Hand-over note: visit to the robot-arm rental firm

They hire out small six-axis arms by the week to workshops, labs and trade stands. Arms come back knocked, get pushed round by hand while switched off, and are stored in any attitude. They want a hollow-shaft joint actuator: one unit with motor, gearing and drive electronics, the same for all six axes. Volume is 1,500 joints a year.

**Performance**
- Torque: 9.6 N m lasting, 13.5 N m averaged over a cycle (4.6 kg at 0.3 m, link included), 34 N m at peaks. Tilting load up to 74 N m.
- 294 degrees a second at the lasting torque. Peaks may run slower.
- Supply 48 V, 150 W.
- Play under 0.05 mm, measured 0.3 m out.
- True angle at switch-on, even if the arm was moved while off.
- 6,000 hours between overhauls, at an average of 20 rpm.

**Fit**
- The arm has a 70 H7 bore and six M3 bolts on a 64 mm circle, at 45-degree places, coming from the link side. The other two places, opposite each other, have 6 mm relief holes.
- The link has a 50 mm face, 10 mm ahead of the arm's mounting face, and eight M3 bolts on a 44 mm circle, at 30 and 60 degrees in each quadrant.
- Length up to 72 mm, connectors included. Mass up to 800 g.
- A 10 mm cable bundle runs through the middle and must not rub on anything faster than the link.
- Their looms have two XT30 power plugs and two four-way JST ZH bus plugs for each joint, all at the rear.

**Surroundings**
- Indoors and dry, -10 to 45 °C. No grease on cables, electronics or the hirer's floor.

**Money**
- Factory cost 420 euros a joint, with little spent on tooling. Processes and suppliers are open.

**Design reasoning**

**1. What the arm asks of each joint**

294 degrees a second is 49 rpm. At 34 N m that would be 34 × 5.13 = 174 W, more than the supply gives, so peak torque and top speed are separate cases. The lasting case is 9.6 × 5.13 = 49 W.

The bolts must carry the peak by friction. At 2 kN each and a friction of 0.15, the link's eight hold 8 × 2,000 × 0.15 × 0.022 = 53 N m, and the arm's six hold 58 N m. Tilt adds at most 74 / (4 × 0.022) = 840 N to one link bolt.

**2. A large reduction round a hole**

The 10 mm bundle gets a 12 mm bore in a 15 mm tube. Everything else is a ring round it.

- *Direct drive:* a 50 mm stator with an 8 mm stack gives about 1 N m at peak. 34 N m would take 272 mm of stack.
- *Planetary gear:* a hollow sun is about 20 mm across and the ring about 55, so a stage gives 1 + 55/20 = 3.75. Three stages reach only 53:1, and their length and play add up.
- *Strain wave gear:* 202 teeth round 200 give 101:1 in one stage, with very little play.

I take the strain wave gear, size 14 in its high-torque build, bought ready mounted in a cross roller bearing. The flexspline is fixed and the ring gear is the output. The bearing takes tilt within the gear's own length.

**3. Motor round the tube**

A housed motor beside the tube could be some 24 mm across. Torque goes roughly with diameter squared, so it would need over four times the stack. A frameless motor round the tube wins.

| | Needed | Available |
|---|---|---|
| Motor, lasting | 9.6 / 101 / 0.7 = 0.14 N m | 0.32 N m |
| Motor, peak | 34 / 101 / 0.7 = 0.48 N m | 1 N m, taken as three times rated |
| Gear, lasting / average / peak | 9.6 / 13.5 / 34 N m | 10 / 14 / 36 N m |
| Phase current, peak | 0.48 / 0.089 = 5.4 A | 6 A limit |

The 0.7 is the gear's assumed efficiency. At top speed the motor turns at 4,950 rpm and makes 38 V, under the 48 V supply.

**4. Holding the rotor against the gear's thrust**

The wave generator is rigid on the motor shaft, so gear and shaft must share one axis within about 0.02 mm. The housing's gear pilot, mounting face and bores are therefore turned in one chucking.

At peak torque the wave generator pushes rearward with 2 × 34 / 0.0356 × 0.07 × tan 20° = 49 N. A shimmed bearing pair would lose about 0.01 mm of preload as the aluminium warms. Instead a nested wave spring behind the rear bearing gives 70 N at its fitted height of 1.1 mm, and an estimated 51 N where tolerances leave it the most room. That is only 2 N above the thrust, before the rotor's weight and the spring's own spread, so it isn't shown that the rotor stays on the front shoulder. A closer fitted height or a stronger spring must be worked out before release, together with the bearings' life.

**5. Cables that touch only the link's speed**

The tube is one piece with the output plate, so it turns with the link. It has 0.2 mm round it inside the motor shaft, and a thin ball bearing in the rear cover carries its far end.

**6. Output plate on places the link leaves free**

The link uses eight of twelve places on the 44 mm circle. The other four take M2 screws in pockets 2.1 mm deep, so their heads stay under the face. That leaves a 0.9 mm floor, and the bought gear has open notches just there. A sleeve in each notch carries the clamp force, or the floor would bend into it.

**7. The angle after a push in the dark**

A second encoder on the output would read the angle directly, but adds a ring, a board and length. The cost aim decides for one magnetic encoder on the motor shaft. Two latches under the drive board watch its magnet, and a small controller counts the turns, fed by a backup cell in the arm. The looms have no lead for it, so each joint's box holds a 3 V coin cell of 220 mAh on its own lead, to be tied to the loom behind the joint. At about 6 µA it lasts 220 / 0.006 = some 36,000 hours.

The magnet ring is brittle. It sits with 0.14 mm of play on its aluminium hub and is bonded by its face only, so a warm hub can't burst it.

**8. Grease in any attitude**

A 50 mm lip seal in the bearing's outer ring runs on the ring gear. O-rings close the joints at the plate and at the housing. The front bearing is sealed towards the motor. A small lip seal on the shaft's nose closes the way along the tube to the boards.

**9. Boards without a harness**

Motor and encoder board have upright pins, and the drive board slides onto them as it meets its posts. No loose wire runs between them. Six MOSFETs stand 2.5 mm under the cover and pass their heat into it through a silicone pad. The windings lose 51 × (5.4/6)² = 41 W at peak torque, but only 3 W at the lasting torque. A thermistor limits the current from 110 °C.

**10. Bar stock, not castings**

Die-cast housings would still need every bore turned, and tooling money is short. At 1,500 a year, turning from bar wins. The made bodies, save the motor shaft, are 6061-T6. They weigh an estimated 165 g; steel would add some 315 g and break the 800 g limit.

**Making**
- Motor housing, rear cover, output plate, board seat: 6061-T6, turned and milled, anodised with seats and threads masked.
- Seal carrier, plate sleeves, rotor hub, encoder hub: 6061-T6, turned.
- Motor shaft: 42CrMo4, turned, tapped, ground on its seats, blackened.
- Drive and encoder boards: FR4, etched and reflowed.
- Thermal pad: filled silicone, die cut.
- Bought: gear unit, motor, three ball bearings, wave spring, magnet ring, seals, connectors, MOSFETs, screws and dowel, and the backup cell with its lead.

**Assembly**
1. Press in the dowel and bond the stator into the housing, its key in the keyway.
2. Build shaft, rotor hub, rotor and two bearings, and lower them in from the rear.
3. Fit the board seat with its spring. Tighten the encoder hub while the shaft's front end can still be held.
4. Bond the sleeves into the ring gear, lay in the housing's O-ring, and fit the greased gear unit with two M3 retaining screws; their heads use the arm's relief holes.
5. Insert the wave generator, turning it, and screw it to the shaft. Check for even mesh.
6. Fit the output plate with its carrier and seals.
7. Fit encoder board, drive board and cover. The power plugs key the cover.

For service, four M2 screws free the cover. Four more free the drive board, which lifts off its pins with the gear untouched.

**Check against the brief**
- Torques: met by calculation, but at 34 N m the spring has yet to be shown to hold the rotor. Efficiency with cold grease is to be tested.
- Tilt: met if the 74 N m is taken at the bearing's rollers, 20.3 mm behind the link face. It is the bearing's full rating, with no reserve. Taken at the link face, the load's sideways force times 0.0203 m comes on top and takes the tilt past that rating, so I ask the firm where its figure applies.
- Speed and power: met by calculation, about 75 W in at 9.6 N m. At 34 N m the supply allows about 21 rpm.
- Play: to be tested. The gear's 10 arcseconds would be 0.015 mm at 0.3 m.
- Angle at switch-on: to be tested. The arm must carry the backup cell.
- Overhaul interval: missed if every cycle averages 13.5 N m, where the gear's catalogue life is about 4,000 hours. At 9.6 N m, to be tested: the gear's life is then about 11,000 hours, and the estimate for the shaft bearings at highest preload is 7,200 hours. Size 14 already fills the arm's 70 mm bore, so I ask the firm: may joints that average 13.5 N m be overhauled at 4,000 hours?
- Knocks: not shown. The shock torque must be worked out against the gear's momentary limit.
- Arm, link and loom interfaces: met, with 70 h7 in the arm's bore, M3 threads on 64 mm, a 50 mm face 10 mm ahead with eight holes on 44 mm, and two XT30 and two four-way ZH at the rear. The backup cell brings its own lead, beside the looms, and the arm must have room for both.
- Length: met without the brake asked for below, 65.3 mm over the plugs. Whether the brake adds no more than the 6.7 mm left must still be checked.
- Mass: met without the brake, 690 g as the sum of the pieces. The brake and its longer housing must be checked against the 110 g that this leaves.
- Cable passage: met, 12 mm throughout, in a tube at link speed.
- Temperature range and grease tightness: to be tested, above all the shaft seal, which runs at 4.4 m/s.
- Cost: not costed. Quotes for 1,500 a year, brake included, must be held against the 420 euros before release. The single encoder, bar stock and ready-mounted gear serve it.

One need is missed, and I don't accept it: a loaded arm sinks when power goes, and can hurt whoever is under it. Before release each joint needs a power-off brake that holds at least 13.5 / 101 = 0.134 N m at the motor shaft, and slips unharmed when the arm is pushed by hand. It must slip before the gear bears 36 N m, so at no more than 36 × 0.7 / 101 = 0.25 N m, if the gear is as efficient when driven backward. Still to be worked out are the brake's make, its place on the shaft, the current that releases it and the longer housing. The model has none of this yet.

Also open: braking energy returns to the supply, and fuse and stop contactor are left to the arm. The firm has yet to confirm that its arms have both and that its supply takes the current back.

Trade-offs I accept:
- The rear windows are open, so the unit is not watertight.
- Off the arm, the two retaining screws hold only about 19 N m, so peak tests need the six bolts.

design.py (build123d, millimetres) builds the pieces and their assembly, and ends with product, the parts list, where each made piece names the folder of its shop programs. Its other words: bodies: what moves as one, the first standing still; joins: how the copies of a body hold; joints: a tree, each at 0 in the pose drawn; flexible: thin and springy; couples: gears, screws, belts and cables; cables: drawn only; order: each copy with the way it comes from, and how far; show: about six seconds of the product at work; stands: false if it is held, hung or bolted down; mounted: what a wall, door or bench holds; part_of: the larger machine; yearly: how many are made in a year; spec: the ratings, loads, sizes and flows of such a product; drives: what moves each axis; tools: tool points with their payload; unit: two parts of one bought reducer or screw; tolerances: datums, sizes and fits that matter, by piece. Part 1 of 2:

FILE: design.py
"""Hollow-shaft robot joint actuator, frame 70, strain wave gear 101:1, no brake. It is drawn with its output face down."""
from collections import namedtuple
from math import cos, radians, sin

from build123d import *


# ---- General
FIT, CLOSE_FIT = 0.01, 0.005  # off a pilot, and off one that centres the wave generator in the gear
BOND = 0.04  # comes off every bonded seat
SLIP, GRIP_FIT = 0.01, 0.005  # the play of a bearing ring that slides, and the grip of one that is pressed on
EDGE = 0.3  # edge breaks and lead-ins
M2, M2_CLEAR, M2_HEAD = 2, 2.2, 3.8
M3, M3_CLEAR = 3, 3.4
DOWEL, DOWEL_L, DOWEL_CLEAR = 2, 6, 2.1
CORD, GLAND = 1, 0.8  # O-ring cord, and the depth of its groove
RATIO = 101  # 202 ring teeth round 200 flexspline teeth

# ---- Outside, from the output face up
LENGTH = 60
OD, FLANGE_PCD, FLANGE_HOLES = 70, 64, 8
OUTPUT_D, OUTPUT_PCD, BORE = 50, 44, 12
PLATE_T = 3
RING_Z, RING_H = 10, 14.5
RIM_D, RIM_T = 69.8, 2.5
FLANGE_T, NECK_D, HOUSING_H = 9.5, 60, 19.5
COVER_D, COVER_LIP = 62, 1.5
RIM_Z = RING_Z + RING_H
HOUSING_Z = RIM_Z + RIM_T
COVER_Z = HOUSING_Z + HOUSING_H
COVER_H = LENGTH - COVER_Z
OUTPUT_TURN = 9
REAR_TURN = 5.5  # cover, board seat and boards, from the flange holes

# ---- Output plate with centre tube, and the seal carrier on its back
SCREW_ANGLES = [0, 90, 180, 270]
LOAD_ANGLES = [a + b for a in SCREW_ANGLES for b in (30, 60)]
POCKET_W, POCKET_DEPTH, POCKET_BLEND = 6.6, 2.1, 2
BORE_CHAMFER = 0.8
TUBE_D, TUBE_END, TUBE_CHAMFER, TUBE_ROOT = 15, 57, 0.5, 0.4
SPIGOT_D, SPIGOT_TOP = 36.8, 5.9  # the carrier's pilot in the ring gear
GROOVE_Z, GROOVE_W = 3.8, 1.3
SHAFT_SEAL = (17, 23, 3)  # bore, outside, width; it runs on the motor shaft's nose and keeps the gear's grease from the boards
STEP_H, STEP_PRESS, CARRIER_HUB_D = 1.2, 0.03, 27  # the carrier is pressed onto a step of the plate, and lies flat on its back
SHAFT_SEAL_Z = PLATE_T + STEP_H
CARRIER_H = STEP_H + SHAFT_SEAL[2]
NOTCH_W, NOTCH_DEPTH = 5.8, 3.4
SLEEVE_D, SLEEVE_SHANK = 4.5, 2.5  # it fills the notch under each plate screw, and its shank is bonded into the ring gear

# ---- Strain wave gear, size 14, in its cross roller bearing
SPLINE_H, SPLINE_TIP_D, SPLINE_RECESS = 11, 35.9, 3.1
SPLINE_PILOT_D, SPLINE_PILOT_H, SPLINE_SCREW_ANGLES = 39.4, 1.5, [45, 225]  # the gear's maker centres and fixes the ring gear on the inner ring
TONGUE_D, TONGUE_BORE, TONGUE_H, BOTTOM_PLAY = 59, 56, 1, 0.2  # and presses the flexspline's rim into the outer ring
INNER_Z = PLATE_T + SPLINE_H
INNER_H, INNER_BORE, OUTER_BORE = 9.8, 37.5, 52
LOAD_THREAD, PLATE_THREAD = 4.5, 5.3  # depths in the inner ring
ROLLER_D, ROLLER_L, ROLLERS, ROLLER_PCD, ROLLER_Z = 3.5, 3.4, 40, 51, 20.3
RING_HOLE = 3.5
SEAL_D, SEAL_W, SEAL_Z, SEAL_GRIP = 58, 4, 10.3, 0.2
SEAL_RIBS, SEAL_RIB_R, SEAL_RIB, SEAL_RIB_TURN = 16, 27.5, (1.4, 0.3, 0.15), 4
FLEX_BORE, FLEX_WALL, FLEX_WEB, FLEX_BEND = 34.8, 0.21, 0.28, 0.8
FLEX_Z, FLEX_TIP_D, FLEX_TEETH_L, RIM_BORE = 6.4, 35.8, 9, 54
CAM_Z, CAM_W, CAM_D, CAM_OVAL = 7.9, 6, 26.4, 0.72  # the oval is so much narrower than long
CAM_WEB, CAM_BORE, CAM_RECESS_D, CAM_COLLAR_D, CAM_COLLAR_H, CAM_PCD = 2.5, 17.4, 19, 27.6, 3, 21
CAM_SCREW_ANGLES = [45, 135, 225, 315]
FLEX_RING_T, FLEX_BALL_D, FLEX_BALLS = 0.9, 3, 23

# ---- Ball bearings: bore, outside, width
FRONT_BEARING, REAR_BEARING, TUBE_BEARING = (25, 32, 4), (20, 27, 4), (15, 21, 4)  # 6705, 6704, 6702
FRONT_BEARING_Z, REAR_BEARING_Z, TUBE_BEARING_Z = 25, 41.5, 52.5
SEAT_PLAY = 0.02  # the tube bearing's thin outer ring is bonded, not pressed
FRONT_SEAT, REAR_SEAT, TUBE_SEAT = FRONT_BEARING[1] + CLOSE_FIT, REAR_BEARING[1] + SLIP, TUBE_BEARING[1] + SEAT_PLAY  # the rear ring slides under its spring
# The nested spring keeps the rotor on the front bearing's shoulder against the wave generator's thrust at peak torque; it clings in the seat's bore
SPRING_BORE, SPRING_H, SPRING_T, SPRING_TURNS, SPRING_WAVES, SPRING_GAP = 23.8, 1.1, 0.35, 2, 3, 8  # fitted height; free 2.8; the gap in degrees

# ---- Frameless motor 50 x 8, 18 teeth, 20 poles
STATOR_D, STATOR_BORE, STACK, STATOR_Z = 50, 36, 8, 32.5
TEETH, TOOTH_W, YOKE_BORE, SHOE_T, SLOT_MOUTH = 18, 3, 46.4, 0.7, 1.4
CAP_T, CAP_D, COIL_T, COIL_IN, COIL_OUT = 0.8, 48, 1.6, 19, 22.6
STAR_RING_Z, STAR_RING_T, STAR_RING_BORE = 43.1, 0.8, 39
KEY_W, KEY_PLAY, KEY_END = 6, 0.1, 26.5  # the star ring's tongue clocks the stator in the housing
KEY_START = STATOR_BORE / 2  # tongue and header end at the bore, so that the rotor passes them
NTC_D, NTC_L, NTC_R, NTC_ANGLE, NTC_WIRE = 1.4, 3, 22, 230, 0.3  # the bead lies between two coils
ROTOR_Z, ROTOR_H, ROTOR_BORE, AIR_GAP, MAGNET_T, POLES, MAGNET_W = 32, 9, 30, 0.4, 1.4, 20, 4.4
ROTOR_D = STATOR_BORE - 2 * AIR_GAP
ROTOR_YOKE_D = ROTOR_D - 2 * MAGNET_T

# ---- Motor housing, from its mounting face
GEAR_PILOT_H, NOSE_D, NOSE_H, LIP_BORE, WINDING_BORE = 1.8, 34, 3, 30, 48.5
FACE_RING_BORE, FACE_GROOVE_W = 56, 1.6
NECK_ROOT = 0.4
GLUE_GROOVE_W, GLUE_GROOVE_DEPTH = 5, 0.15  # a bond line thick enough to follow the housing as it warms
COVER_PCD = 56
SEAT_PCD, SEAT_SCREW_ANGLES = 54, [a + 64 for a in SCREW_ANGLES]
TOP_THREAD, TOP_DRILL = 5.5, 7
TAP_DRILL = {M2: 1.6, M3: 2.5}
LEAD_ANGLE, KEYWAY_END, KEYWAY_DEPTH, CORNER_R = 225, 28.7, 4, 2  # where the motor's terminals stand
DOWEL_ANGLE, DOWEL_DEPTH, DOWEL_PILOT, DOWEL_DRILL = 41, 4.2, 1.8, 5.2  # the board seat goes on in one position only

# ---- Motor shaft, from the cam's face; rotor hub; encoder hub
SHAFT_Z = CAM_Z + CAM_W
SHAFT_BORE = TUBE_D + 0.4
SHAFT_NOSE_L, SHAFT_NOSE_LEAD = 9.1, 0.8  # the nose passes through the cam to the shaft seal
SHAFT_FLANGE_H, WAIST_D, WAIST_W, COLLAR_D, COLLAR_H = 6, 19.5, 4.2, 27, 1.5
HUB_BORE, HUB_PRESS, HUB_FLANGE_D, HUB_NOSE_D = 20.5, 0.05, 32, 22.4
HUB_SEAT = ROTOR_BORE - BOND - 0.03  # it swells by 0.03 when the hub is pressed on
RELIEF_W, RELIEF_DEPTH = 1.1, 0.4
NUT_PITCH, CAM_THREAD, CAM_DRILL = 0.5, 3.3, 4.3
COLLAR_Z = FRONT_BEARING_Z + FRONT_BEARING[2]
HUB_Z = COLLAR_Z + COLLAR_H
NUT_Z = REAR_BEARING_Z + REAR_BEARING[2]
NUT_H, NUT_FLANGE_D, NUT_FLANGE_T, NUT_HOLE, NUT_HOLE_PCD = 6, 28, 1, 1.5, 24.5
TARGET_D, TARGET_BORE, TARGET_H = 29, 22.5, 2.5  # the encoder's ring magnet; its bore leaves the hub room to grow as it warms
TARGET_SHOULDER_D = 24  # the ring lies on it, and the flange outside it stands back by the bond line

# ---- Board seat, from the housing's rear face
SEAT_D, SEAT_RIM_T, SEAT_FLOOR, SEAT_RECESS_D, PILOT_H = 58, 2, 1, 45.6, 1.5
SEAT_HUB_D, SEAT_HUB_H, SEAT_LIP_BORE = 30, 4.7, 23.4
POST_D, POST_PCD, POST_H, POST_ANGLES = 5, 51, 6.4, [a + 19 for a in SCREW_ANGLES]
POST_THREAD, POST_DRILL = 4.2, 5.2
LOBE_NOTCH_W, LOBE_NOTCH_X, HEADER_WINDOW = 11, 25.1, (6.4, 15)
KIDNEY_W, KIDNEY_R, KIDNEY_ARC, KIDNEY_ANGLE = 6.4, 19, 53, 57.5
BULK_ANGLE, BULK_R, BULK_ROOM = 355, 19, 7.4  # the drive board's 6.3 mm electrolytic hangs through the seat

# ---- Boards
ENCODER_D, ENCODER_BORE, ENCODER_T, ENCODER_PCD, ENCODER_SCREW_ANGLES = 45, 30.4, 1, 38, [15, 100]
ENCODER_ARC = (7, 108)
ENCODER_Z = COVER_Z + SEAT_FLOOR
BOARD_D, BOARD_BORE, BOARD_T = 57.5, 24.6, 1.6
BOARD_Z = COVER_Z + POST_H
BOARD_TOP = BOARD_Z + BOARD_T
FET_W, FET_H, FET_ROWS, FET_PITCH = 3.3, 1, (15.9, 21.2), 6.2  # high and low side, over the motor's terminals
PAD_L, PAD_W, PAD_T = 10, 17, 3

# ---- Cover, from the housing's rear face
TOP_T, COVER_CHAMFER, CENTRE_HOLE = 2, 0.5, 15.6
LOBE_BORE, SCALLOP_R, SCALLOP_W, SCALLOP_ARC = 50.8, 26.3, 6.4, 65
BOSS_D, BOSS_RELIEF_D, BOSS_RELIEF_H = 23.6, 19, 1.5
HEAD_SEAT_D, HEAD_SEAT_DEPTH = 4.1, 2.1
WINDOW_R, WINDOW_DEPTH, WINDOW_EDGE = 1, 2.3, 0.15
PLUG_ANGLE, PLUG_R, PLUG_SPACING, PLUG_WINDOW = 132, 18.6, 7.7, (12, 14)
SIGNAL_TURN, SIGNAL_ARC_R = -13, 25.9
SIGNAL_LEFT, SIGNAL_STEP, SIGNAL_RIGHT, SIGNAL_LOW, SIGNAL_HIGH = -5, 4.2, 10.4, 12.3, 17
CELL_WINDOW_AT, CELL_WINDOW = (23.2, -0.8), (4, 6.9)
LAMP_AT, LAMP_HOLE = (18, 2.7), 1.8

# ---- Plugs and sockets
XT_L, XT_W, XT_H, XT_WALL, XT_FLOOR, XT_PITCH, XT_PIN, XT_TAIL, XT_HOLE = 10.2, 5.2, 10.8, 0.5, 3.8, 5, 2, 1.6, 1.8  # Amass XT30UPB-M
XT_KEY, XT_CORNER, XT_PIN_SUNK = 1.5, 0.7, 1.1
ZH_PITCH, ZH_W, ZH_H, ZH_ROW, ZH_PIN, ZH_TAIL, ZH_HOLE = 1.5, 3.5, 4.5, 0.45, 0.5, 3.4, 0.73  # JST ZH; its pins stand off its middle
BUS_SOCKETS_AT, LINK_SOCKET_AT = [(-0.6, 14.8), (-0.6, 19.4)], (6.9, 19.4)  # in the signal window
CELL_SOCKET_AT, CELL_SOCKET = (22.8, -0.3), (2.1, 3.9, 2.6)  # JST SUR, top entry
CELL_PITCH = 0.8
# Motor and encoder board stand their pins upward, and the drive board's sockets slide onto them as it is set on its posts
Strip = namedtuple("Strip", "pitch pins_a_row pin base tip socket")  # two rows of square pins; heights of the header's base and tips, and of the socket
MOTOR_STRIP, MOTOR_STRIP_R = Strip(2.54, 5, 0.64, 2.5, 8.3, 3.7), 20.3
ENCODER_STRIP, ENCODER_STRIP_R, ENCODER_STRIP_ANGLE = Strip(1.27, 3, 0.4, 1.5, 3.9, 2.2), 18.9, 38
ENCODER_PINS = ["GND", "SCK", "+3V3", "MISO", "CS", "MOSI"]
CONTACT_GRIP = 0.04


def polar(r, angle):
    return r * cos(radians(angle)), r * sin(radians(angle))


def circle_of(d, angles, z=0):
    return [(*polar(d / 2, a), z) for a in angles]


def half_section(*corners):
    """The outline of a turned piece from (diameter, z) corners."""
    with BuildSketch(Plane.XZ) as outline:
        with BuildLine():
            Polyline([(d / 2, z) for d, z in corners], close=True)
        make_face()
    return outline.sketch


def annulus(d, bore, z=0):
    with BuildSketch(Plane.XY.offset(z)) as outline:
        Circle(d / 2)
        Circle(bore / 2, mode=Mode.SUBTRACT)
    return outline.sketch


def rims(part, *places):
    """The round edges at these (diameter, z)."""
    return [e for e in part.edges().filter_by(GeomType.CIRCLE) for d, z in places if abs(e.radius - d / 2) < 1e-4 and abs(e.arc_center.Z - z) < 1e-4]


def notches(angles, start, width):
    """Notches with round corners that run outward from a radius."""
    with BuildSketch() as outline:
        with Locations([Rot(0, 0, a) * Pos(start + OD / 8, 0) for a in angles]):
            RectangleRounded(OD / 4, width, CORNER_R)
    return outline.sketch


def arc_slots(r, width, arc, angles, z=0):
    with BuildSketch(Plane.XY.offset(z)) as outline:
        for a in angles:
            SlotArc(Edge.make_circle(r, start_angle=a - arc / 2, end_angle=a + arc / 2), width)
    return outline.sketch


# ================================================================ Made pieces

def make_motor_housing():
    seat, floor, shoulder = FRONT_BEARING_Z - HOUSING_Z, COLLAR_Z - HOUSING_Z, STATOR_Z - HOUSING_Z
    pilot, neck, bearing = RIM_BORE - CLOSE_FIT, NECK_D - FIT, FRONT_SEAT
    with BuildPart() as housing:
        revolve(half_section((LIP_BORE, -NOSE_H), (NOSE_D, -NOSE_H), (NOSE_D, -GEAR_PILOT_H), (pilot, -GEAR_PILOT_H), (pilot, 0), (OD, 0), (OD, FLANGE_T),
                             (neck, FLANGE_T), (neck, HOUSING_H), (STATOR_D, HOUSING_H), (STATOR_D, shoulder), (WINDING_BORE, shoulder),
                             (WINDING_BORE, floor), (bearing, floor), (bearing, seat), (LIP_BORE, seat)), Axis.Z)
        chamfer(rims(housing, (NOSE_D, -NOSE_H), (pilot, -GEAR_PILOT_H), (OD, 0), (OD, FLANGE_T), (neck, HOUSING_H), (STATOR_D, HOUSING_H), (bearing, floor)), EDGE)
        fillet(rims(housing, (neck, FLANGE_T)), NECK_ROOT)
        # Fixed flange: M3 on a 64 circle, tapped through
        with Locations(Rot(180, 0, 0)), PolarLocations(FLANGE_PCD / 2, FLANGE_HOLES):
            CounterSinkHole(M3 / 2, M3 / 2 + EDGE / 2, FLANGE_T, 90)
        # O-ring groove
        extrude(annulus(FACE_RING_BORE + CORD + FACE_GROOVE_W, FACE_RING_BORE + CORD - FACE_GROOVE_W), GLAND, mode=Mode.SUBTRACT)
        extrude(annulus(STATOR_D + 2 * GLUE_GROOVE_DEPTH, WINDING_BORE, shoulder + STACK / 2), GLUE_GROOVE_W / 2, both=True, mode=Mode.SUBTRACT)
        # Threads for cover and board seat
        with Locations(housing_threads()):
            Hole(M2 / 2, TOP_THREAD)
            Hole(TAP_DRILL[M2] / 2, TOP_DRILL)
        # Dowel for the board seat, and keyway for the stator
        with Locations((*polar(SEAT_PCD / 2, DOWEL_ANGLE + REAR_TURN), HOUSING_H)):
            CounterSinkHole(DOWEL / 2, DOWEL / 2 + EDGE / 2, DOWEL_DEPTH, 90)
            Hole(DOWEL_PILOT / 2, DOWEL_DRILL)
        extrude(Pos(0, 0, HOUSING_H) * keyway(), -KEYWAY_DEPTH, mode=Mode.SUBTRACT)
    return housing.part


def keyway():
    with BuildSketch() as outline:
        with Locations(Rot(0, 0, LEAD_ANGLE + REAR_TURN) * Pos(KEYWAY_END, 0)):
            RectangleRounded(1.5 * KEY_W, KEY_W, CORNER_R, align=(Align.MAX, Align.CENTER))
    return outline.sketch


def housing_threads():
    return circle_of(COVER_PCD, [a + REAR_TURN for a in SCREW_ANGLES], HOUSING_H) + circle_of(SEAT_PCD, [a + REAR_TURN for a in SEAT_SCREW_ANGLES], HOUSING_H)


def cover_windows():
    """For the power plugs, the signal sockets and the backup cell's socket."""
    with BuildSketch() as signal:
        Polygon((SIGNAL_LEFT, SIGNAL_LOW), (SIGNAL_STEP, SIGNAL_LOW), (SIGNAL_STEP, SIGNAL_HIGH), (SIGNAL_RIGHT, SIGNAL_HIGH),
                (SIGNAL_RIGHT, COVER_D), (SIGNAL_LEFT, COVER_D), align=None)
        Circle(SIGNAL_ARC_R, mode=Mode.INTERSECT)
        fillet(signal.vertices(), WINDOW_R)
    with BuildSketch() as windows:
        add(signal.sketch.rotate(Axis.Z, SIGNAL_TURN))
        with Locations(polar(PLUG_R, PLUG_ANGLE)):
            RectangleRounded(*PLUG_WINDOW, WINDOW_R, rotation=PLUG_ANGLE)
        with Locations(CELL_WINDOW_AT):
            RectangleRounded(*CELL_WINDOW, WINDOW_R)
    return windows.sketch


def make_rear_cover():
    ceiling, boss = COVER_H - TOP_T, TUBE_BEARING_Z - COVER_Z
    bearing, shoulder = TUBE_SEAT, boss + TUBE_BEARING[2]
    with BuildPart() as cover:
        revolve(half_section((NECK_D, -COVER_LIP), (COVER_D, -COVER_LIP), (COVER_D, COVER_H), (CENTRE_HOLE, COVER_H), (CENTRE_HOLE, shoulder + BOSS_RELIEF_H),
                             (BOSS_RELIEF_D, shoulder + BOSS_RELIEF_H), (BOSS_RELIEF_D, shoulder), (bearing, shoulder), (bearing, boss), (BOSS_D, boss),
                             (BOSS_D, ceiling), (LOBE_BORE, ceiling), (LOBE_BORE, 0), (NECK_D, 0)), Axis.Z)
        chamfer(rims(cover, (COVER_D, COVER_H), (CENTRE_HOLE, COVER_H)), COVER_CHAMFER)
        chamfer(rims(cover, (COVER_D, -COVER_LIP), (NECK_D, -COVER_LIP), (bearing, boss)), EDGE)
        # The wall is thinned between four screw lobes
        extrude(arc_slots(SCALLOP_R, SCALLOP_W, SCALLOP_ARC, [a + 45 for a in SCREW_ANGLES]), ceiling, dir=(0, 0, 1), mode=Mode.SUBTRACT)
        extrude(Pos(0, 0, COVER_H) * cover_windows(), WINDOW_DEPTH, dir=(0, 0, -1), mode=Mode.SUBTRACT)
        top = cover.faces().sort_by(Axis.Z)[-1]
        chamfer([e for w in top.inner_wires() if len(w.edges()) > 1 for e in w.edges()], WINDOW_EDGE)
        with Locations(circle_of(COVER_PCD, SCREW_ANGLES, COVER_H)):
            CounterBoreHole(M2_CLEAR / 2, HEAD_SEAT_D / 2, HEAD_SEAT_DEPTH, COVER_H)
            CounterSinkHole(HEAD_SEAT_D / 2, HEAD_SEAT_D / 2 + WINDOW_EDGE, HEAD_SEAT_DEPTH, 90)
        with Locations((*LAMP_AT, COVER_H)):
            CounterSinkHole(LAMP_HOLE / 2, LAMP_HOLE / 2 + WINDOW_EDGE, TOP_T, 90)
    return cover.part


def plate_face():
    """The output face, less the four screw pockets that open to its rim."""
    with BuildSketch() as face:
        Circle(OUTPUT_D / 2)
        with PolarLocations(OUTPUT_PCD / 2 + POCKET_W / 2, len(SCREW_ANGLES)):
            SlotCenterToCenter(POCKET_W, POCKET_W, mode=Mode.SUBTRACT)
        fillet([v for v in face.vertices() if abs(Vector(v).length - OUTPUT_D / 2) < 1e-3], POCKET_BLEND)
    return face.sketch


def make_output_plate():
    step, tube = SHAFT_SEAL[1] + STEP_PRESS, TUBE_D - SLIP
    with BuildPart() as plate:
        revolve(half_section((BORE, 0), (OUTPUT_D, 0), (OUTPUT_D, PLATE_T), (step, PLATE_T), (step, SHAFT_SEAL_Z), (tube, SHAFT_SEAL_Z), (tube, TUBE_END), (BORE, TUBE_END)), Axis.Z)
        chamfer(rims(plate, (BORE, 0)), BORE_CHAMFER)
        chamfer(rims(plate, (tube, TUBE_END)), TUBE_CHAMFER)
        chamfer(rims(plate, (OUTPUT_D, PLATE_T), (BORE, TUBE_END)), EDGE)
        fillet(rims(plate, (tube, SHAFT_SEAL_Z)), TUBE_ROOT)
        with BuildSketch():
            Circle(OUTPUT_D / 2)
            add(plate_face(), mode=Mode.SUBTRACT)
        extrude(amount=POCKET_DEPTH, mode=Mode.SUBTRACT)
        chamfer(plate.faces().sort_by(Axis.Z)[0].outer_wire().edges(), EDGE)
        # Output face: eight M3 bolts on a 44 circle pass to the bearing's inner ring
        with Locations([Pos(p) * Rot(180, 0, 0) for p in circle_of(OUTPUT_PCD, LOAD_ANGLES)]):
            CounterSinkHole(M3_CLEAR / 2, M3_CLEAR / 2 + EDGE, PLATE_T, 90)
        with Locations(circle_of(OUTPUT_PCD, SCREW_ANGLES, PLATE_T)):
            Hole(M2_CLEAR / 2, PLATE_T)
    return plate.part


def make_seal_carrier():  # from the plate's back; it centres the plate in the ring gear and holds O-ring and shaft seal
    spigot, root, bore = SPIGOT_D - FIT, SPIGOT_D - 2 * GLAND, SHAFT_SEAL[1]
    groove, top = GROOVE_Z - PLATE_T, SPIGOT_TOP - PLATE_T
    with BuildPart() as carrier:
        revolve(half_section((bore, 0), (spigot, 0), (spigot, groove), (root, groove), (root, groove + GROOVE_W), (spigot, groove + GROOVE_W), (spigot, top),
                             (CARRIER_HUB_D, top), (CARRIER_HUB_D, CARRIER_H), (bore, CARRIER_H)), Axis.Z)
        chamfer(rims(carrier, (bore, 0), (bore, CARRIER_H), (spigot, top), (CARRIER_HUB_D, CARRIER_H)), EDGE)
    return carrier.part


def make_plate_sleeve():
    shank, end = M3_CLEAR - BOND, NOTCH_DEPTH + SLEEVE_SHANK
    with BuildPart() as sleeve:
        revolve(half_section((M2_CLEAR, 0), (SLEEVE_D, 0), (SLEEVE_D, NOTCH_DEPTH), (shank, NOTCH_DEPTH), (shank, end), (M2_CLEAR, end)), Axis.Z)
        chamfer(rims(sleeve, (M2_CLEAR, 0), (shank, end)), EDGE)
    return sleeve.part


def shaft_steps():
    """Heights from the cam's face: bearing seat, collar, hub seat, rear bearing seat, thread, end."""
    return [z - SHAFT_Z for z in (SHAFT_Z + SHAFT_FLANGE_H + WAIST_W, COLLAR_Z, HUB_Z, REAR_BEARING_Z - 2 * EDGE, NUT_Z - EDGE + RELIEF_W, NUT_Z + NUT_H)]


def shaft_diameters():
    """The cam's pilot, and the seats of front bearing, hub and rear bearing."""
    return FRONT_BEARING[0] - CLOSE_FIT, FRONT_BEARING[0] + GRIP_FIT, HUB_BORE + HUB_PRESS, REAR_BEARING[0]


def make_motor_shaft():
    seat, collar, hub, rear, thread, end = shaft_steps()
    pilot, front, press, back = shaft_diameters()
    nose, tip = SHAFT_SEAL[0], -SHAFT_NOSE_L
    with BuildPart() as shaft:
        revolve(half_section((SHAFT_BORE, tip), (nose - 2 * EDGE, tip), (nose, tip + SHAFT_NOSE_LEAD), (nose, 0),
                             (pilot, 0), (pilot, SHAFT_FLANGE_H), (WAIST_D, SHAFT_FLANGE_H), (WAIST_D, seat), (front, seat), (front, collar),
                             (COLLAR_D, collar), (COLLAR_D, hub), (press, hub), (press, rear - EDGE), (back, rear), (back, end), (SHAFT_BORE, end)), Axis.Z)
        chamfer(rims(shaft, (pilot, 0), (front, seat), (back, end), (SHAFT_BORE, end)), EDGE)
        chamfer(rims(shaft, (SHAFT_BORE, tip)), EDGE / 2)
        # Reliefs for the grinding wheel and the M20 x 0.5 thread
        for d, z in ((front, collar - RELIEF_W), (press, hub), (back, thread - RELIEF_W)):
            extrude(annulus(d + 1, d - 2 * RELIEF_DEPTH, z), RELIEF_W, mode=Mode.SUBTRACT)
        with Locations([Pos(p) * Rot(180, 0, 0) for p in circle_of(CAM_PCD, CAM_SCREW_ANGLES)]):
            Hole(M2 / 2, CAM_THREAD)
            Hole(TAP_DRILL[M2] / 2, CAM_DRILL)
    return shaft.part


def make_rotor_hub():
    flange, top, nose, seat = ROTOR_Z - HUB_Z, ROTOR_Z + ROTOR_H - HUB_Z, REAR_BEARING_Z - HUB_Z, HUB_SEAT
    with BuildPart() as hub:
        revolve(half_section((HUB_BORE, 0), (HUB_FLANGE_D, 0), (HUB_FLANGE_D, flange), (seat, flange), (seat, top), (HUB_NOSE_D, top), (HUB_NOSE_D, nose), (HUB_BORE, nose)), Axis.Z)
        chamfer(rims(hub, (HUB_BORE, 0), (seat, top)), EDGE)
    return hub.part


def make_encoder_hub():  # it is also the shaft's nut, M20 x 0.5
    flange, seat, thread = NUT_H - NUT_FLANGE_T, HUB_NOSE_D - BOND, REAR_BEARING[0]
    bond = flange + GLUE_GROOVE_DEPTH
    with BuildPart() as hub:
        revolve(half_section((thread, 0), (seat, 0), (seat, flange), (TARGET_SHOULDER_D, flange), (TARGET_SHOULDER_D + 2 * GLUE_GROOVE_DEPTH, bond),
                             (NUT_FLANGE_D, bond), (NUT_FLANGE_D, NUT_H), (thread, NUT_H)), Axis.Z)
        chamfer(rims(hub, (seat, 0)), EDGE)
        # For a pin spanner
        with Locations(circle_of(NUT_HOLE_PCD, SCREW_ANGLES, NUT_H)):
            Hole(NUT_HOLE / 2, NUT_FLANGE_T)
    return hub.part


def header_window():
    with BuildSketch() as outline:
        with Locations(polar(MOTOR_STRIP_R, LEAD_ANGLE)):
            RectangleRounded(*HEADER_WINDOW, CORNER_R, rotation=LEAD_ANGLE)
    return outline.sketch


def make_board_seat():
    pilot, bearing, lip = STATOR_D - CLOSE_FIT, REAR_SEAT, NUT_Z + SPRING_H - COVER_Z
    with BuildPart() as seat:
        revolve(half_section((bearing, -SEAT_HUB_H), (SEAT_HUB_D, -SEAT_HUB_H), (SEAT_HUB_D, -PILOT_H), (pilot, -PILOT_H), (pilot, 0), (SEAT_D, 0), (SEAT_D, SEAT_RIM_T),
                             (SEAT_RECESS_D, SEAT_RIM_T), (SEAT_RECESS_D, SEAT_FLOOR), (SEAT_LIP_BORE, SEAT_FLOOR), (SEAT_LIP_BORE, lip), (bearing, lip)), Axis.Z)
        chamfer(rims(seat, (bearing, -SEAT_HUB_H), (pilot, -PILOT_H)), EDGE)
        with BuildSketch(Plane.XY.offset(SEAT_RIM_T)):
            with Locations([polar(POST_PCD / 2, a) for a in POST_ANGLES]):
                Circle(POST_D / 2)
        extrude(amount=POST_H - SEAT_RIM_T)
        # Room for the cover's lobes, the motor's terminals, and the encoder board's tracks
        for room in (notches(SCREW_ANGLES, LOBE_NOTCH_X, LOBE_NOTCH_W), header_window(), arc_slots(KIDNEY_R, KIDNEY_W, KIDNEY_ARC, [KIDNEY_ANGLE])):
            extrude(room, SEAT_RIM_T, both=True, mode=Mode.SUBTRACT)
        with Locations(polar(BULK_R, BULK_ANGLE)):
            Hole(BULK_ROOM / 2)
        with Locations(circle_of(SEAT_PCD, SEAT_SCREW_ANGLES, SEAT_RIM_T)):
            Hole(M2_CLEAR / 2, SEAT_RIM_T)
        with Locations((*polar(SEAT_PCD / 2, DOWEL_ANGLE), SEAT_RIM_T)):
            Hole(DOWEL_CLEAR / 2, SEAT_RIM_T)
        with Locations(circle_of(ENCODER_PCD, ENCODER_SCREW_ANGLES, SEAT_FLOOR)):
            Hole(M2 / 2, SEAT_FLOOR + PILOT_H)
        with Locations(circle_of(POST_PCD, POST_ANGLES, POST_H)):
            Hole(M2 / 2, POST_THREAD)
            Hole(TAP_DRILL[M2] / 2, POST_DRILL)
    return seat.part


# Where the parts that show, or touch the pad, stand on the drive board
PLUG_PLACES = [Rot(0, 0, PLUG_ANGLE) * Pos(PLUG_R, side * PLUG_SPACING / 2) for side in (-1, 1)]
BUS_PLACES = [Rot(0, 0, SIGNAL_TURN) * Pos(*at) for at in BUS_SOCKETS_AT]
LINK_PLACE = Rot(0, 0, SIGNAL_TURN) * Pos(*LINK_SOCKET_AT)
FET_PLACES = [Rot(0, 0, LEAD_ANGLE) * Pos(r, phase * FET_PITCH) for phase in (-1, 0, 1) for r in FET_ROWS]


def zh_pins(ways):
    return [((k - (ways - 1) / 2) * ZH_PITCH, ZH_ROW) for k in range(ways)]


def drive_board_outline():
    with BuildSketch() as outline:
        add(annulus(BOARD_D, BOARD_BORE))
        add(notches(SCREW_ANGLES, LOBE_NOTCH_X - EDGE, LOBE_NOTCH_W), mode=Mode.SUBTRACT)
    return outline.sketch


def make_drive_board():
    with BuildPart() as board:
        extrude(drive_board_outline(), BOARD_T)
        with Locations(circle_of(POST_PCD, POST_ANGLES)):
            Hole(M2_CLEAR / 2)
        with Locations(PLUG_PLACES), GridLocations(XT_PITCH, 0, 2, 1):
            Hole(XT_HOLE / 2)
        for places, ways in ((BUS_PLACES, 4), ([LINK_PLACE], 2)):
            with Locations(places), Locations(zh_pins(ways)):
                Hole(ZH_HOLE / 2)
    return board.part


def encoder_board_outline():
    with BuildSketch() as outline:
        add(annulus(ENCODER_D, ENCODER_BORE))
        Polygon((0, 0), *(polar(OD, a) for a in ENCODER_ARC), align=None, mode=Mode.INTERSECT)
    return outline.sketch


def make_encoder_board():
    with BuildPart() as board:
        extrude(encoder_board_outline(), ENCODER_T)
        with Locations(circle_of(ENCODER_PCD, ENCODER_SCREW_ANGLES)):
            Hole(M2_CLEAR / 2)
    return board.part


def make_thermal_pad():  # squeezed from 3 to 2.5 on the MOSFETs
    with BuildPart() as pad:
        with BuildSketch():
            RectangleRounded(PAD_L, PAD_W, CORNER_R)
        extrude(amount=PAD_T)
    return pad.part


# ================================================================ Bought: strain wave gear unit

def roller_race(z):
    """The square channel that the crossed rollers run in."""
    half = (ROLLER_D + BOND) / 2 ** 0.5
    return half_section((ROLLER_PCD - 2 * half, z), (ROLLER_PCD, z - half), (ROLLER_PCD + 2 * half, z), (ROLLER_PCD, z + half))


def make_bearing_outer_ring():
    seal = SEAL_Z + SEAL_W - RING_Z
    with BuildPart() as ring:
        revolve(half_section((SEAL_D, 0), (OD, 0), (OD, RING_H), (RIM_BORE, RING_H), (OUTER_BORE, RING_H - EDGE), (OUTER_BORE, seal), (SEAL_D, seal)), Axis.Z)
        chamfer(rims(ring, (OD, 0), (OD, RING_H), (SEAL_D, 0)), EDGE)
        revolve(roller_race(ROLLER_Z - RING_Z), Axis.Z, mode=Mode.SUBTRACT)
        extrude(annulus(TONGUE_D, TONGUE_BORE - 2 * BOTTOM_PLAY, RING_H), -TONGUE_H - BOTTOM_PLAY, mode=Mode.SUBTRACT)
        with Locations(Rot(180, 0, 0)), PolarLocations(FLANGE_PCD / 2, FLANGE_HOLES):
            CounterSinkHole(RING_HOLE / 2, RING_HOLE / 2 + EDGE, RING_H, 90)
    return ring.part


def make_bearing_inner_ring():
    with BuildPart() as ring:
        extrude(annulus(OUTPUT_D, INNER_BORE), INNER_H)
        chamfer(rims(ring, (INNER_BORE, INNER_H)), FLEX_BEND)
        revolve(roller_race(ROLLER_Z - INNER_Z), Axis.Z, mode=Mode.SUBTRACT)
        extrude(annulus(SPLINE_PILOT_D, SPIGOT_D), SPLINE_PILOT_H + BOTTOM_PLAY, mode=Mode.SUBTRACT)
        for angles, d, depth in ((LOAD_ANGLES, M3, LOAD_THREAD), (SCREW_ANGLES + SPLINE_SCREW_ANGLES, M2, PLATE_THREAD)):
            with Locations([Pos(p) * Rot(180, 0, 0) for p in circle_of(OUTPUT_PCD, angles)]):
                Hole(d / 2, depth)
    return ring.part


def make_roller():
    with BuildPart() as roller:
        Cylinder(ROLLER_D / 2, ROLLER_L)
    return roller.part


def make_circular_spline():  # 202 inner teeth, drawn as their tip circle
    with BuildPart() as spline:
        revolve(half_section((SPIGOT_D, 0), (OUTPUT_D, 0), (OUTPUT_D, SPLINE_H), (SPLINE_TIP_D, SPLINE_H), (SPLINE_TIP_D, SPLINE_RECESS), (SPIGOT_D, SPLINE_RECESS)), Axis.Z)
        extrude(annulus(SPLINE_PILOT_D, SPIGOT_D, SPLINE_H), SPLINE_PILOT_H)
        chamfer(rims(spline, (SPIGOT_D, 0), (OUTPUT_D, 0), (SPLINE_PILOT_D, SPLINE_H + SPLINE_PILOT_H)), EDGE)
        with BuildSketch():
            with PolarLocations(OUTPUT_PCD / 2 + NOTCH_W / 2, len(SCREW_ANGLES)):
                SlotCenterToCenter(NOTCH_W, NOTCH_W)
        extrude(amount=NOTCH_DEPTH, mode=Mode.SUBTRACT)
        with Locations([Pos(p) * Rot(180, 0, 0) for p in circle_of(OUTPUT_PCD, LOAD_ANGLES) + circle_of(OUTPUT_PCD, SCREW_ANGLES, NOTCH_DEPTH)]):
            CounterSinkHole(M3_CLEAR / 2, M3_CLEAR / 2 + EDGE / 2, SPLINE_H, 90)
        with Locations([Pos(p) * Rot(180, 0, 0) for p in circle_of(OUTPUT_PCD, SPLINE_SCREW_ANGLES)]):
            CounterBoreHole(M2_CLEAR / 2, HEAD_SEAT_D / 2, HEAD_SEAT_DEPTH, SPLINE_H)
    return spline.part


def make_flexspline():  # hat type, from its rim's face; round as before the cam bends it, its 200 teeth drawn as their tip circle
    mouth, wall = FLEX_Z - RIM_Z, FLEX_BORE + 2 * FLEX_WALL
    with BuildPart() as hat:
        revolve(half_section((FLEX_BORE, mouth), (FLEX_TIP_D, mouth), (FLEX_TIP_D, mouth + FLEX_TEETH_L), (wall, mouth + FLEX_TEETH_L + FLEX_BEND), (wall, 0), (RIM_D, 0),
                             (RIM_D, RIM_T), (RIM_BORE, RIM_T), (RIM_BORE, FLEX_WEB), (FLEX_BORE, FLEX_WEB)), Axis.Z)
        extrude(annulus(TONGUE_D, TONGUE_BORE), -TONGUE_H)
        fillet(rims(hat, (wall, 0)), FLEX_BEND)
        fillet(rims(hat, (FLEX_BORE, FLEX_WEB)), FLEX_BEND + FLEX_WALL)
        chamfer(rims(hat, (RIM_D, 0), (RIM_D, RIM_T), (RIM_BORE, RIM_T), (TONGUE_D, -TONGUE_H)), EDGE)
        with PolarLocations(FLANGE_PCD / 2, FLANGE_HOLES):
            Hole(RING_HOLE / 2)
    return hat.part


def oval(d, bore):
    with BuildSketch() as outline:
        Ellipse(d / 2, (d - CAM_OVAL) / 2)
        Ellipse(bore / 2, (bore - CAM_OVAL) / 2, mode=Mode.SUBTRACT)
    return outline.sketch


def make_wave_generator_cam():
    with BuildPart() as cam:
        with BuildSketch():
            Ellipse(CAM_D / 2, (CAM_D - CAM_OVAL) / 2)
        extrude(amount=CAM_W)
        extrude(annulus(CAM_COLLAR_D, FRONT_BEARING[0], CAM_W), CAM_COLLAR_H)
        chamfer(rims(cam, (FRONT_BEARING[0], CAM_W + CAM_COLLAR_H)), EDGE)
        with Locations(Rot(180, 0, 0)):
            CounterBoreHole(CAM_BORE / 2, CAM_RECESS_D / 2, CAM_W - CAM_WEB, CAM_W)
        with Locations([Pos(p) * Rot(180, 0, 0) for p in circle_of(CAM_PCD, CAM_SCREW_ANGLES)]):
            CounterBoreHole(M2_CLEAR / 2, HEAD_SEAT_D / 2, CAM_W - CAM_WEB, CAM_W)
    return cam.part


def make_flexible_bearing():  # two thin rings, bent oval by the cam, with balls and cage; drawn 0.4 small, since the flexspline is drawn round
    outside = FLEX_BORE - BOND
    pitch = (CAM_D + outside) / 2
    with BuildPart() as bearing:
        extrude(oval(CAM_D + 2 * FLEX_RING_T, CAM_D), CAM_W)
        extrude(oval(outside, outside - 2 * FLEX_RING_T), CAM_W)
        turns = [radians(360 * k / FLEX_BALLS) for k in range(FLEX_BALLS)]
        with Locations([(pitch / 2 * cos(t), (pitch - CAM_OVAL) / 2 * sin(t), CAM_W / 2) for t in turns]):
            Sphere(FLEX_BALL_D / 2)
        extrude(Pos(0, 0, CAM_W - EDGE) * oval(pitch + FLEX_RING_T, pitch - FLEX_RING_T), -FLEX_BALL_D * 2 / 3)
    return bearing.part


def make_output_seal():  # its lips and its rubber case are drawn 0.1 into what they press on
    lip, case = OUTPUT_D - SEAL_GRIP, SEAL_D + SEAL_GRIP
    with BuildPart() as seal:
        revolve(half_section((case, 0), (case, SEAL_W), (56, SEAL_W), (56, 1.6), (53, 1.6), (52.6, 3.4), (50.8, 3.4), (lip, 2.6), (50.8, 1.8), (lip, 0.9), (50.4, 0.5), (53, 0.5), (53.4, 0)), Axis.Z)
        with PolarLocations(SEAL_RIB_R, SEAL_RIBS, SEAL_RIB_TURN):
            Box(*SEAL_RIB, align=(Align.CENTER, Align.CENTER, Align.MAX))
    return seal.part


def make_shaft_seal():  # its lip points to the grease; lip and case are drawn 0.1 into what they press on
    bore, d, width = SHAFT_SEAL
    lip, case = bore - SEAL_GRIP, d + SEAL_GRIP
    with BuildPart() as seal:
        revolve(half_section((case, 0), (case, width), (d - 1.8, width), (d - 1.8, 1), (bore + 2.4, 1), (bore + 1.2, 2.8), (lip, 2.3), (bore + 1.4, 0)), Axis.Z)
    return seal.part


# ================================================================ Bought: frameless motor

def stator_sheet(d):
    with BuildSketch() as sheet:
        add(annulus(STATOR_BORE + 2 * SHOE_T, STATOR_BORE))
        with PolarLocations(STATOR_BORE / 2, TEETH, 180 / TEETH):
            Rectangle(TOOTH_W, SLOT_MOUTH, mode=Mode.SUBTRACT)
        with PolarLocations((STATOR_BORE + SHOE_T + YOKE_BORE) / 4, TEETH):
            Rectangle((YOKE_BORE - STATOR_BORE) / 2, TOOTH_W)
        add(annulus(d, YOKE_BORE))
    return sheet.sketch


def make_motor_stator():
    with BuildPart() as core:
        extrude(stator_sheet(STATOR_D - BOND), STACK)
        chamfer(rims(core, (STATOR_D - BOND, 0), (STATOR_D - BOND, STACK)), EDGE)
    return core.part


def make_stator_insulator():
    with BuildPart() as cap:
        extrude(stator_sheet(CAP_D), CAP_T)
        extrude(annulus(CAP_D, YOKE_BORE), STAR_RING_Z - STATOR_Z - STACK)
    return cap.part


def make_stator_coil():  # along its tooth
    with BuildPart() as coil:
        with BuildSketch(Plane.YZ):
            RectangleRounded(TOOTH_W + 2 * COIL_T, STACK + 2 * CAP_T + 2 * COIL_T, COIL_T)
            Rectangle(TOOTH_W, STACK + 2 * CAP_T, mode=Mode.SUBTRACT)
        extrude(amount=COIL_OUT - COIL_IN)
    return coil.part


def make_stator_star_ring():  # joins the coils in star; its tongue carries the header and is the stator's key
    with BuildPart() as ring:
        with BuildSketch():
            add(annulus(CAP_D, STAR_RING_BORE))
            with Locations((KEY_START, 0)):
                Rectangle(KEY_END - KEY_START, KEY_W - KEY_PLAY, align=(Align.MIN, Align.CENTER))
                Rectangle(MOTOR_STRIP_R - KEY_START, HEADER_WINDOW[1], align=(Align.MIN, Align.CENTER))
        extrude(amount=STAR_RING_T)
        chamfer([e for e in ring.edges().group_by(Axis.Z)[0] if e.center().X > MOTOR_STRIP_R and abs(abs(e.center().Y) - (KEY_W - KEY_PLAY) / 2) < 1e-4], EDGE)
    return ring.part


def make_winding_thermistor():
    with BuildPart() as bead:
        Cylinder(NTC_D / 2, NTC_L)
        fillet(bead.edges().filter_by(GeomType.CIRCLE), EDGE)
    return bead.part


def make_motor_rotor():
    with BuildPart() as yoke:
        extrude(annulus(ROTOR_YOKE_D, ROTOR_BORE), ROTOR_H)
        chamfer(rims(yoke, (ROTOR_BORE, 0), (ROTOR_BORE, ROTOR_H)), EDGE)
    return yoke.part


def make_rotor_magnet():
    with BuildPart() as magnet:
        with BuildSketch():
            add(annulus(ROTOR_D, ROTOR_YOKE_D))
            Rectangle(ROTOR_D, MAGNET_W, align=(Align.MIN, Align.CENTER), mode=Mode.INTERSECT)
        extrude(amount=ROTOR_H)
    return magnet.part


# ================================================================ Bought: standard parts

def make_inner_ring(bore, d, width):
    with BuildPart() as ring:
        extrude(annulus(bore + (d - bore) * 0.3, bore), width)
        chamfer(rims(ring, (bore, 0), (bore, width)), EDGE)
    return ring.part


def make_outer_ring(bore, d, width):  # one solid with its balls and seals
    land, gap = d - (d - bore) * 0.3, bore + (d - bore) * 0.3 + BOND
    with BuildPart() as ring:
        revolve(half_section((d, 0), (d, width), (land, width), (land, width - EDGE), (gap, width - EDGE), (gap, EDGE), (land, EDGE), (land, 0)), Axis.Z)
        chamfer(rims(ring, (d, 0), (d, width)), EDGE)
    return ring.part


def make_wave_spring():  # as fitted, its nested turns drawn as one and its waves with flat crests
    pack = SPRING_TURNS * SPRING_T
    step, rise = 90 / SPRING_WAVES, SPRING_H - pack
    with BuildPart() as spring:
        with BuildSketch(Plane.XZ, mode=Mode.PRIVATE) as strip:
            with Locations(((REAR_SEAT + SPRING_BORE) / 4, pack / 2)):
                Rectangle((REAR_SEAT - SPRING_BORE) / 2, pack)
        stations = [Pos(0, 0, rise * (k % 4 > 1)) * Rot(0, 0, k * step) * strip.sketch.face() for k in range(4 * SPRING_WAVES + 1)]
        for k, (a, b) in enumerate(zip(stations, stations[1:])):
            if k % 2:
                loft([a, b], ruled=True)
            else:
                revolve(a, Axis.Z, step)
        revolve(Rot(0, 0, (step - SPRING_GAP) / 2) * stations[0], Axis.Z, SPRING_GAP, mode=Mode.SUBTRACT)
    return spring.part


def make_o_ring(bore):
    with BuildPart() as ring:
        Torus((bore + CORD) / 2, CORD / 2)
    return ring.part


def make_encoder_ring():
    with BuildPart() as ring:
        extrude(annulus(TARGET_D, TARGET_BORE), TARGET_H)
        chamfer(rims(ring, (TARGET_BORE, 0), (TARGET_BORE, TARGET_H)), EDGE)
    return ring.part


def make_cap_screw(d, length):  # ISO 4762
    head, key = {M2: (M2_HEAD, 1.5), M3: (5.5, 2.5)}[d]
    with BuildPart() as screw:
        revolve(half_section((0, -length), (d, -length), (d, 0), (head, 0), (head, d), (0, d)), Axis.Z)
        chamfer(rims(screw, (head, d), (d, -length)), d / 10)
        with BuildSketch(Plane.XY.offset(d)):
            RegularPolygon(key / 2, 6, major_radius=False)
        extrude(amount=-d * 0.55, mode=Mode.SUBTRACT)
    return screw.part

def make_dowel():  # ISO 2338
    with BuildPart() as dowel:
        Cylinder(DOWEL / 2, DOWEL_L, align=(Align.CENTER, Align.CENTER, Align.MIN))
        chamfer(dowel.edges().filter_by(GeomType.CIRCLE), DOWEL / 10)
    return dowel.part


def plug_outline(inset, z):
    """The XT30's keyed shape: bevelled toward the bore, square toward the rim."""
    with BuildSketch(Plane.XY.offset(z)) as outline:
        Rectangle(XT_L - 2 * inset, XT_W - 2 * inset)
        chamfer(outline.vertices().group_by(Axis.X)[0], XT_KEY - 0.6 * inset)
        fillet(outline.vertices(), XT_CORNER - inset)
    return outline.sketch


def make_power_plug():
    with BuildPart() as plug:
        extrude(plug_outline(0, 0), XT_H)
        extrude(plug_outline(XT_WALL, XT_FLOOR), XT_H, mode=Mode.SUBTRACT)
        with GridLocations(XT_PITCH, 0, 2, 1):
            Hole(XT_TAIL / 2)
    return plug.part


def make_power_pin():
    tip, tail = XT_H - XT_PIN_SUNK, -3
    with BuildPart() as pin:
        revolve(half_section((0, tail), (XT_TAIL, tail), (XT_TAIL, XT_FLOOR), (XT_PIN, XT_FLOOR), (XT_PIN, tip), (0, tip)), Axis.Z)
        fillet(rims(pin, (XT_PIN, tip)), 0.7)
        with Locations((0, 0, tip)), PolarLocations(0, 2, angular_range=180):
            Box(XT_PIN, EDGE, XT_H - XT_FLOOR, mode=Mode.SUBTRACT)
    return pin.part


def make_signal_socket(ways):
    length = (ways + 1) * ZH_PITCH
    with BuildPart() as socket:
        Box(length, ZH_W, ZH_H, align=(Align.CENTER, Align.CENTER, Align.MIN))
        with BuildSketch(Plane.XY.offset(ZH_H)):
            Rectangle(length - 1.2, ZH_W - 1.2)
            with Locations((0, ZH_ROW)):
                Rectangle(length - 0.6, 0.8)  # keyways
        extrude(amount=-3.3, mode=Mode.SUBTRACT)
        with BuildSketch(Plane.XY.offset(-ZH_TAIL)):
            with Locations(zh_pins(ways)):
                Circle(ZH_PIN / 2)
        extrude(amount=ZH_TAIL + ZH_H - 0.8)
    return socket.part


def make_cell_socket():
    w, length, h = CELL_SOCKET
    with BuildPart() as socket:
        Box(w, length, h, align=(Align.CENTER, Align.CENTER, Align.MIN))
        with BuildSketch(Plane.XY.offset(h)):
            Rectangle(w - 2 * EDGE, length - 4 * EDGE)
            with GridLocations(0, CELL_PITCH, 1, 2):
                Rectangle(0.5, 0.2, mode=Mode.SUBTRACT)  # contacts
        extrude(amount=-h / 2, mode=Mode.SUBTRACT)
    return socket.part


def strip_pins(strip):
    return GridLocations(strip.pitch, strip.pitch, 2, strip.pins_a_row)


def make_pin_header(strip):
    with BuildPart() as header:
        Box(2 * strip.pitch, strip.pins_a_row * strip.pitch, strip.base, align=(Align.CENTER, Align.CENTER, Align.MIN))
        with strip_pins(strip):
            Box(strip.pin, strip.pin, strip.tip, align=(Align.CENTER, Align.CENTER, Align.MIN))
        chamfer(header.edges().group_by(Axis.Z)[-1], strip.pin / 4)
    return header.part


def make_motor_header():  # the motor's own, with its base narrower toward the bore
    with BuildPart() as header:
        add(make_pin_header(MOTOR_STRIP))
        split(bisect_by=Plane.YZ.offset(KEY_START - MOTOR_STRIP_R))
    return header.part


def make_pin_socket(strip):
    way = strip.pin - CONTACT_GRIP
    with BuildPart() as socket:
        Box(2 * strip.pitch, strip.pins_a_row * strip.pitch, strip.socket, align=(Align.CENTER, Align.CENTER, Align.MIN))
        with strip_pins(strip):
            Box(way, way, strip.socket, align=(Align.CENTER, Align.CENTER, Align.MIN), mode=Mode.SUBTRACT)
        chamfer([e for w in socket.faces().sort_by(Axis.Z)[-1].inner_wires() for e in w.edges()], EDGE)
    return socket.part


def make_mosfet():
    with BuildPart() as case:
        Box(FET_W, FET_W, FET_H, align=(Align.CENTER, Align.CENTER, Align.MIN))
    return case.part


# ================================================================ Assembly

def up(z):
    return Pos(0, 0, z)


OUTPUT, REAR, FLIP = Rot(0, 0, OUTPUT_TURN), Rot(0, 0, REAR_TURN), Rot(180, 0, 0)
ON_BOARD = REAR * up(BOARD_TOP)
LEADS = REAR * Rot(0, 0, LEAD_ANGLE)
ENCODER_STRIP_PLACE = Rot(0, 0, ENCODER_STRIP_ANGLE) * Pos(ENCODER_STRIP_R, 0) * Rot(0, 0, 90)
NTC_PLACE = Rot(0, 0, NTC_ANGLE) * Pos(NTC_R, 0, STATOR_Z + STACK / 2)

if __name__ == "__main__":
    m2x3, m2x5, m2x12, m2x16, m3x25 = make_cap_screw(M2, 3), make_cap_screw(M2, 5), make_cap_screw(M2, 12), make_cap_screw(M2, 16), make_cap_screw(M3, 25)
    roller, coil, magnet, insulator, sleeve = make_roller(), make_stator_coil(), make_rotor_magnet(), make_stator_insulator(), make_plate_sleeve()
    power_plug, power_pin, bus_socket, mosfet = make_power_plug(), make_power_pin(), make_signal_socket(4), make_mosfet()
    assembly = Compound(children=[
        up(HOUSING_Z) * make_motor_housing(),  # Motor housing-1
        REAR * up(COVER_Z) * make_rear_cover(),  # Rear cover-1
        *[REAR * Pos(p) * m2x16 for p in circle_of(COVER_PCD, SCREW_ANGLES, LENGTH - HEAD_SEAT_DEPTH)],  # Cover screw, thread lock
        up(RING_Z) * make_bearing_outer_ring(),  # Cross roller outer ring-1
        *[Rot(0, 0, 360 * k / ROLLERS) * Pos(ROLLER_PCD / 2, 0, ROLLER_Z) * Rot(0, 45 if k % 2 else -45, 0) * roller for k in range(ROLLERS)],  # Cross roller
        OUTPUT * up(INNER_Z) * make_bearing_inner_ring(),  # Cross roller inner ring-1
        OUTPUT * up(PLATE_T) * make_circular_spline(),  # Circular spline-1
        *[OUTPUT * Pos(p) * FLIP * m2x12 for p in circle_of(OUTPUT_PCD, SPLINE_SCREW_ANGLES, PLATE_T + HEAD_SEAT_DEPTH)],  # Spline screw, thread lock
        up(RIM_Z) * make_flexspline(),  # Flexspline-1
        up(SEAL_Z) * make_output_seal(),  # Output seal-1
        up(HOUSING_Z + GLAND / 2) * make_o_ring(FACE_RING_BORE),  # Flange O-ring-1
        *[Pos(p) * FLIP * m3x25 for p in circle_of(FLANGE_PCD, (0, 180), RING_Z)],  # Retaining screw, thread lock
        OUTPUT * make_output_plate(),  # Output plate-1
        up(PLATE_T) * make_seal_carrier(),  # Seal carrier-1
        up(SHAFT_SEAL_Z) * make_shaft_seal(),  # Shaft seal-1
        up(GROOVE_Z + GROOVE_W / 2) * make_o_ring(SPIGOT_D - GLAND - CORD),  # Plate O-ring-1
        *[OUTPUT * Pos(p) * sleeve for p in circle_of(OUTPUT_PCD, SCREW_ANGLES, PLATE_T)],  # Plate sleeve
        *[OUTPUT * Pos(p) * FLIP * m2x16 for p in circle_of(OUTPUT_PCD, SCREW_ANGLES, POCKET_DEPTH)],  # Plate screw, thread lock
        up(CAM_Z) * make_wave_generator_cam(),  # Wave generator cam-1
        up(CAM_Z) * make_flexible_bearing(),  # Wave generator bearing-1
        *[Pos(p) * FLIP * m2x5 for p in circle_of(CAM_PCD, CAM_SCREW_ANGLES, SHAFT_Z - CAM_WEB)],  # Cam screw, thread lock
        up(SHAFT_Z) * make_motor_shaft(),  # Motor shaft-1
        up(HUB_Z) * make_rotor_hub(),  # Rotor hub-1
        up(ROTOR_Z) * make_motor_rotor(),  # Motor rotor-1
        *[Rot(0, 0, 360 * k / POLES) * up(ROTOR_Z) * magnet for k in range(POLES)],  # Rotor magnet
        up(STATOR_Z) * make_motor_stator(),  # Motor stator-1
        *[place * insulator for place in (up(STATOR_Z) * FLIP, up(STATOR_Z + STACK))],  # Stator insulator
        *[Rot(0, 0, 360 * k / TEETH) * Pos(COIL_IN, 0, STATOR_Z + STACK / 2) * coil for k in range(TEETH)],  # Stator coil
        LEADS * up(STAR_RING_Z) * make_stator_star_ring(),  # Stator star ring-1
        LEADS * Pos(MOTOR_STRIP_R, 0, STAR_RING_Z + STAR_RING_T) * make_motor_header(),  # Motor header-1
        NTC_PLACE * make_winding_thermistor(),  # Winding thermistor-1
        up(FRONT_BEARING_Z) * make_outer_ring(*FRONT_BEARING),  # Front bearing outer ring-1
        up(FRONT_BEARING_Z) * make_inner_ring(*FRONT_BEARING),  # Front bearing inner ring-1
        up(REAR_BEARING_Z) * make_outer_ring(*REAR_BEARING),  # Rear bearing outer ring-1
        up(REAR_BEARING_Z) * make_inner_ring(*REAR_BEARING),  # Rear bearing inner ring-1
        up(TUBE_BEARING_Z) * make_outer_ring(*TUBE_BEARING),  # Tube bearing outer ring-1
        up(TUBE_BEARING_Z) * make_inner_ring(*TUBE_BEARING),  # Tube bearing inner ring-1
        up(NUT_Z) * make_wave_spring(),  # Wave spring-1
        REAR * up(COVER_Z) * make_board_seat(),  # Board seat-1
        REAR * Pos(*polar(SEAT_PCD / 2, DOWEL_ANGLE), COVER_Z - DOWEL_DEPTH) * make_dowel(),  # Seat dowel-1
        *[REAR * Pos(p) * m2x5 for p in circle_of(SEAT_PCD, SEAT_SCREW_ANGLES, COVER_Z + SEAT_RIM_T)],  # Seat screw, thread lock
        up(NUT_Z) * make_encoder_hub(),  # Encoder hub-1
        up(NUT_Z + NUT_H - NUT_FLANGE_T - TARGET_H) * make_encoder_ring(),  # Encoder ring-1
        REAR * up(ENCODER_Z) * make_encoder_board(),  # Encoder board-1
        *[REAR * Pos(p) * m2x3 for p in circle_of(ENCODER_PCD, ENCODER_SCREW_ANGLES, ENCODER_Z + ENCODER_T)],  # Encoder board screw, thread lock
        REAR * up(BOARD_Z) * make_drive_board(),  # Drive board-1
        *[REAR * Pos(p) * m2x5 for p in circle_of(POST_PCD, POST_ANGLES, BOARD_TOP)],  # Drive board screw, thread lock
        *[ON_BOARD * place * power_plug for place in PLUG_PLACES],  # Power plug
        *[ON_BOARD * place * Pos(side * XT_PITCH / 2, 0) * power_pin for place in PLUG_PLACES for side in (-1, 1)],  # Power plug pin
        *[ON_BOARD * place * bus_socket for place in BUS_PLACES],  # CAN socket
        ON_BOARD * LINK_PLACE * make_signal_socket(2),  # Termination socket-1
        ON_BOARD * Pos(CELL_SOCKET_AT) * make_cell_socket(),  # Backup cell socket-1
        *[ON_BOARD * place * mosfet for place in FET_PLACES],  # MOSFET
        LEADS * Pos(sum(FET_ROWS) / 2, 0, LENGTH - TOP_T - PAD_T) * make_thermal_pad(),  # Thermal pad-1
        LEADS * Pos(MOTOR_STRIP_R, 0, BOARD_Z) * FLIP * make_pin_socket(MOTOR_STRIP),  # Phase socket-1
        REAR * ENCODER_STRIP_PLACE * up(ENCODER_Z + ENCODER_T) * make_pin_header(ENCODER_STRIP),  # Encoder header-1
        REAR * ENCODER_STRIP_PLACE * up(BOARD_Z) * FLIP * make_pin_socket(ENCODER_STRIP),  # Encoder socket-1
    ])


def copies(name, count):
    return [f"{name}-{k + 1}" for k in range(count)]


def put(*names, way=(0, 0, 1), travel=30):
    return {"put": list(names), "from": list(way), "travel": travel}


def tapped(d, pitch, places, depth):
    return [{"male": False, "d": d, "pitch": pitch, "from": list(p), "to": [p[0], p[1], p[2] + depth]} for p in places]


def fitted(d, z, size, position=None, angle=0):
    """A round seat or pilot; a datum has no position."""
    return {"at": [*polar(d / 2, angle), z], "size": size, "ra": 0.8, **({"position": position} if position else {})}


def faced(d, z, place, angle=0):
    return {"at": [*polar(d / 2, angle), z], "place": place}


def ntc_lead(side):
    """From the bead up its slot to the star ring."""
    ends = [NTC_PLACE * Pos(side * NTC_WIRE, 0, z) for z in (NTC_L / 2, STAR_RING_Z - NTC_PLACE.position.Z)]
    return {"d": NTC_WIRE, "finish": "white rubber", "through": [["housing", tuple(end.position), (0, 0, 1)] for end in ends]}


# The high-torque build of this size bears 10 N m rated, 14 on average and 36 at repeated peaks
GEAR = "strain wave reducer size 14, 101:1, high-torque hat type, with cross roller bearing (SHG-14-100-2SH class)"
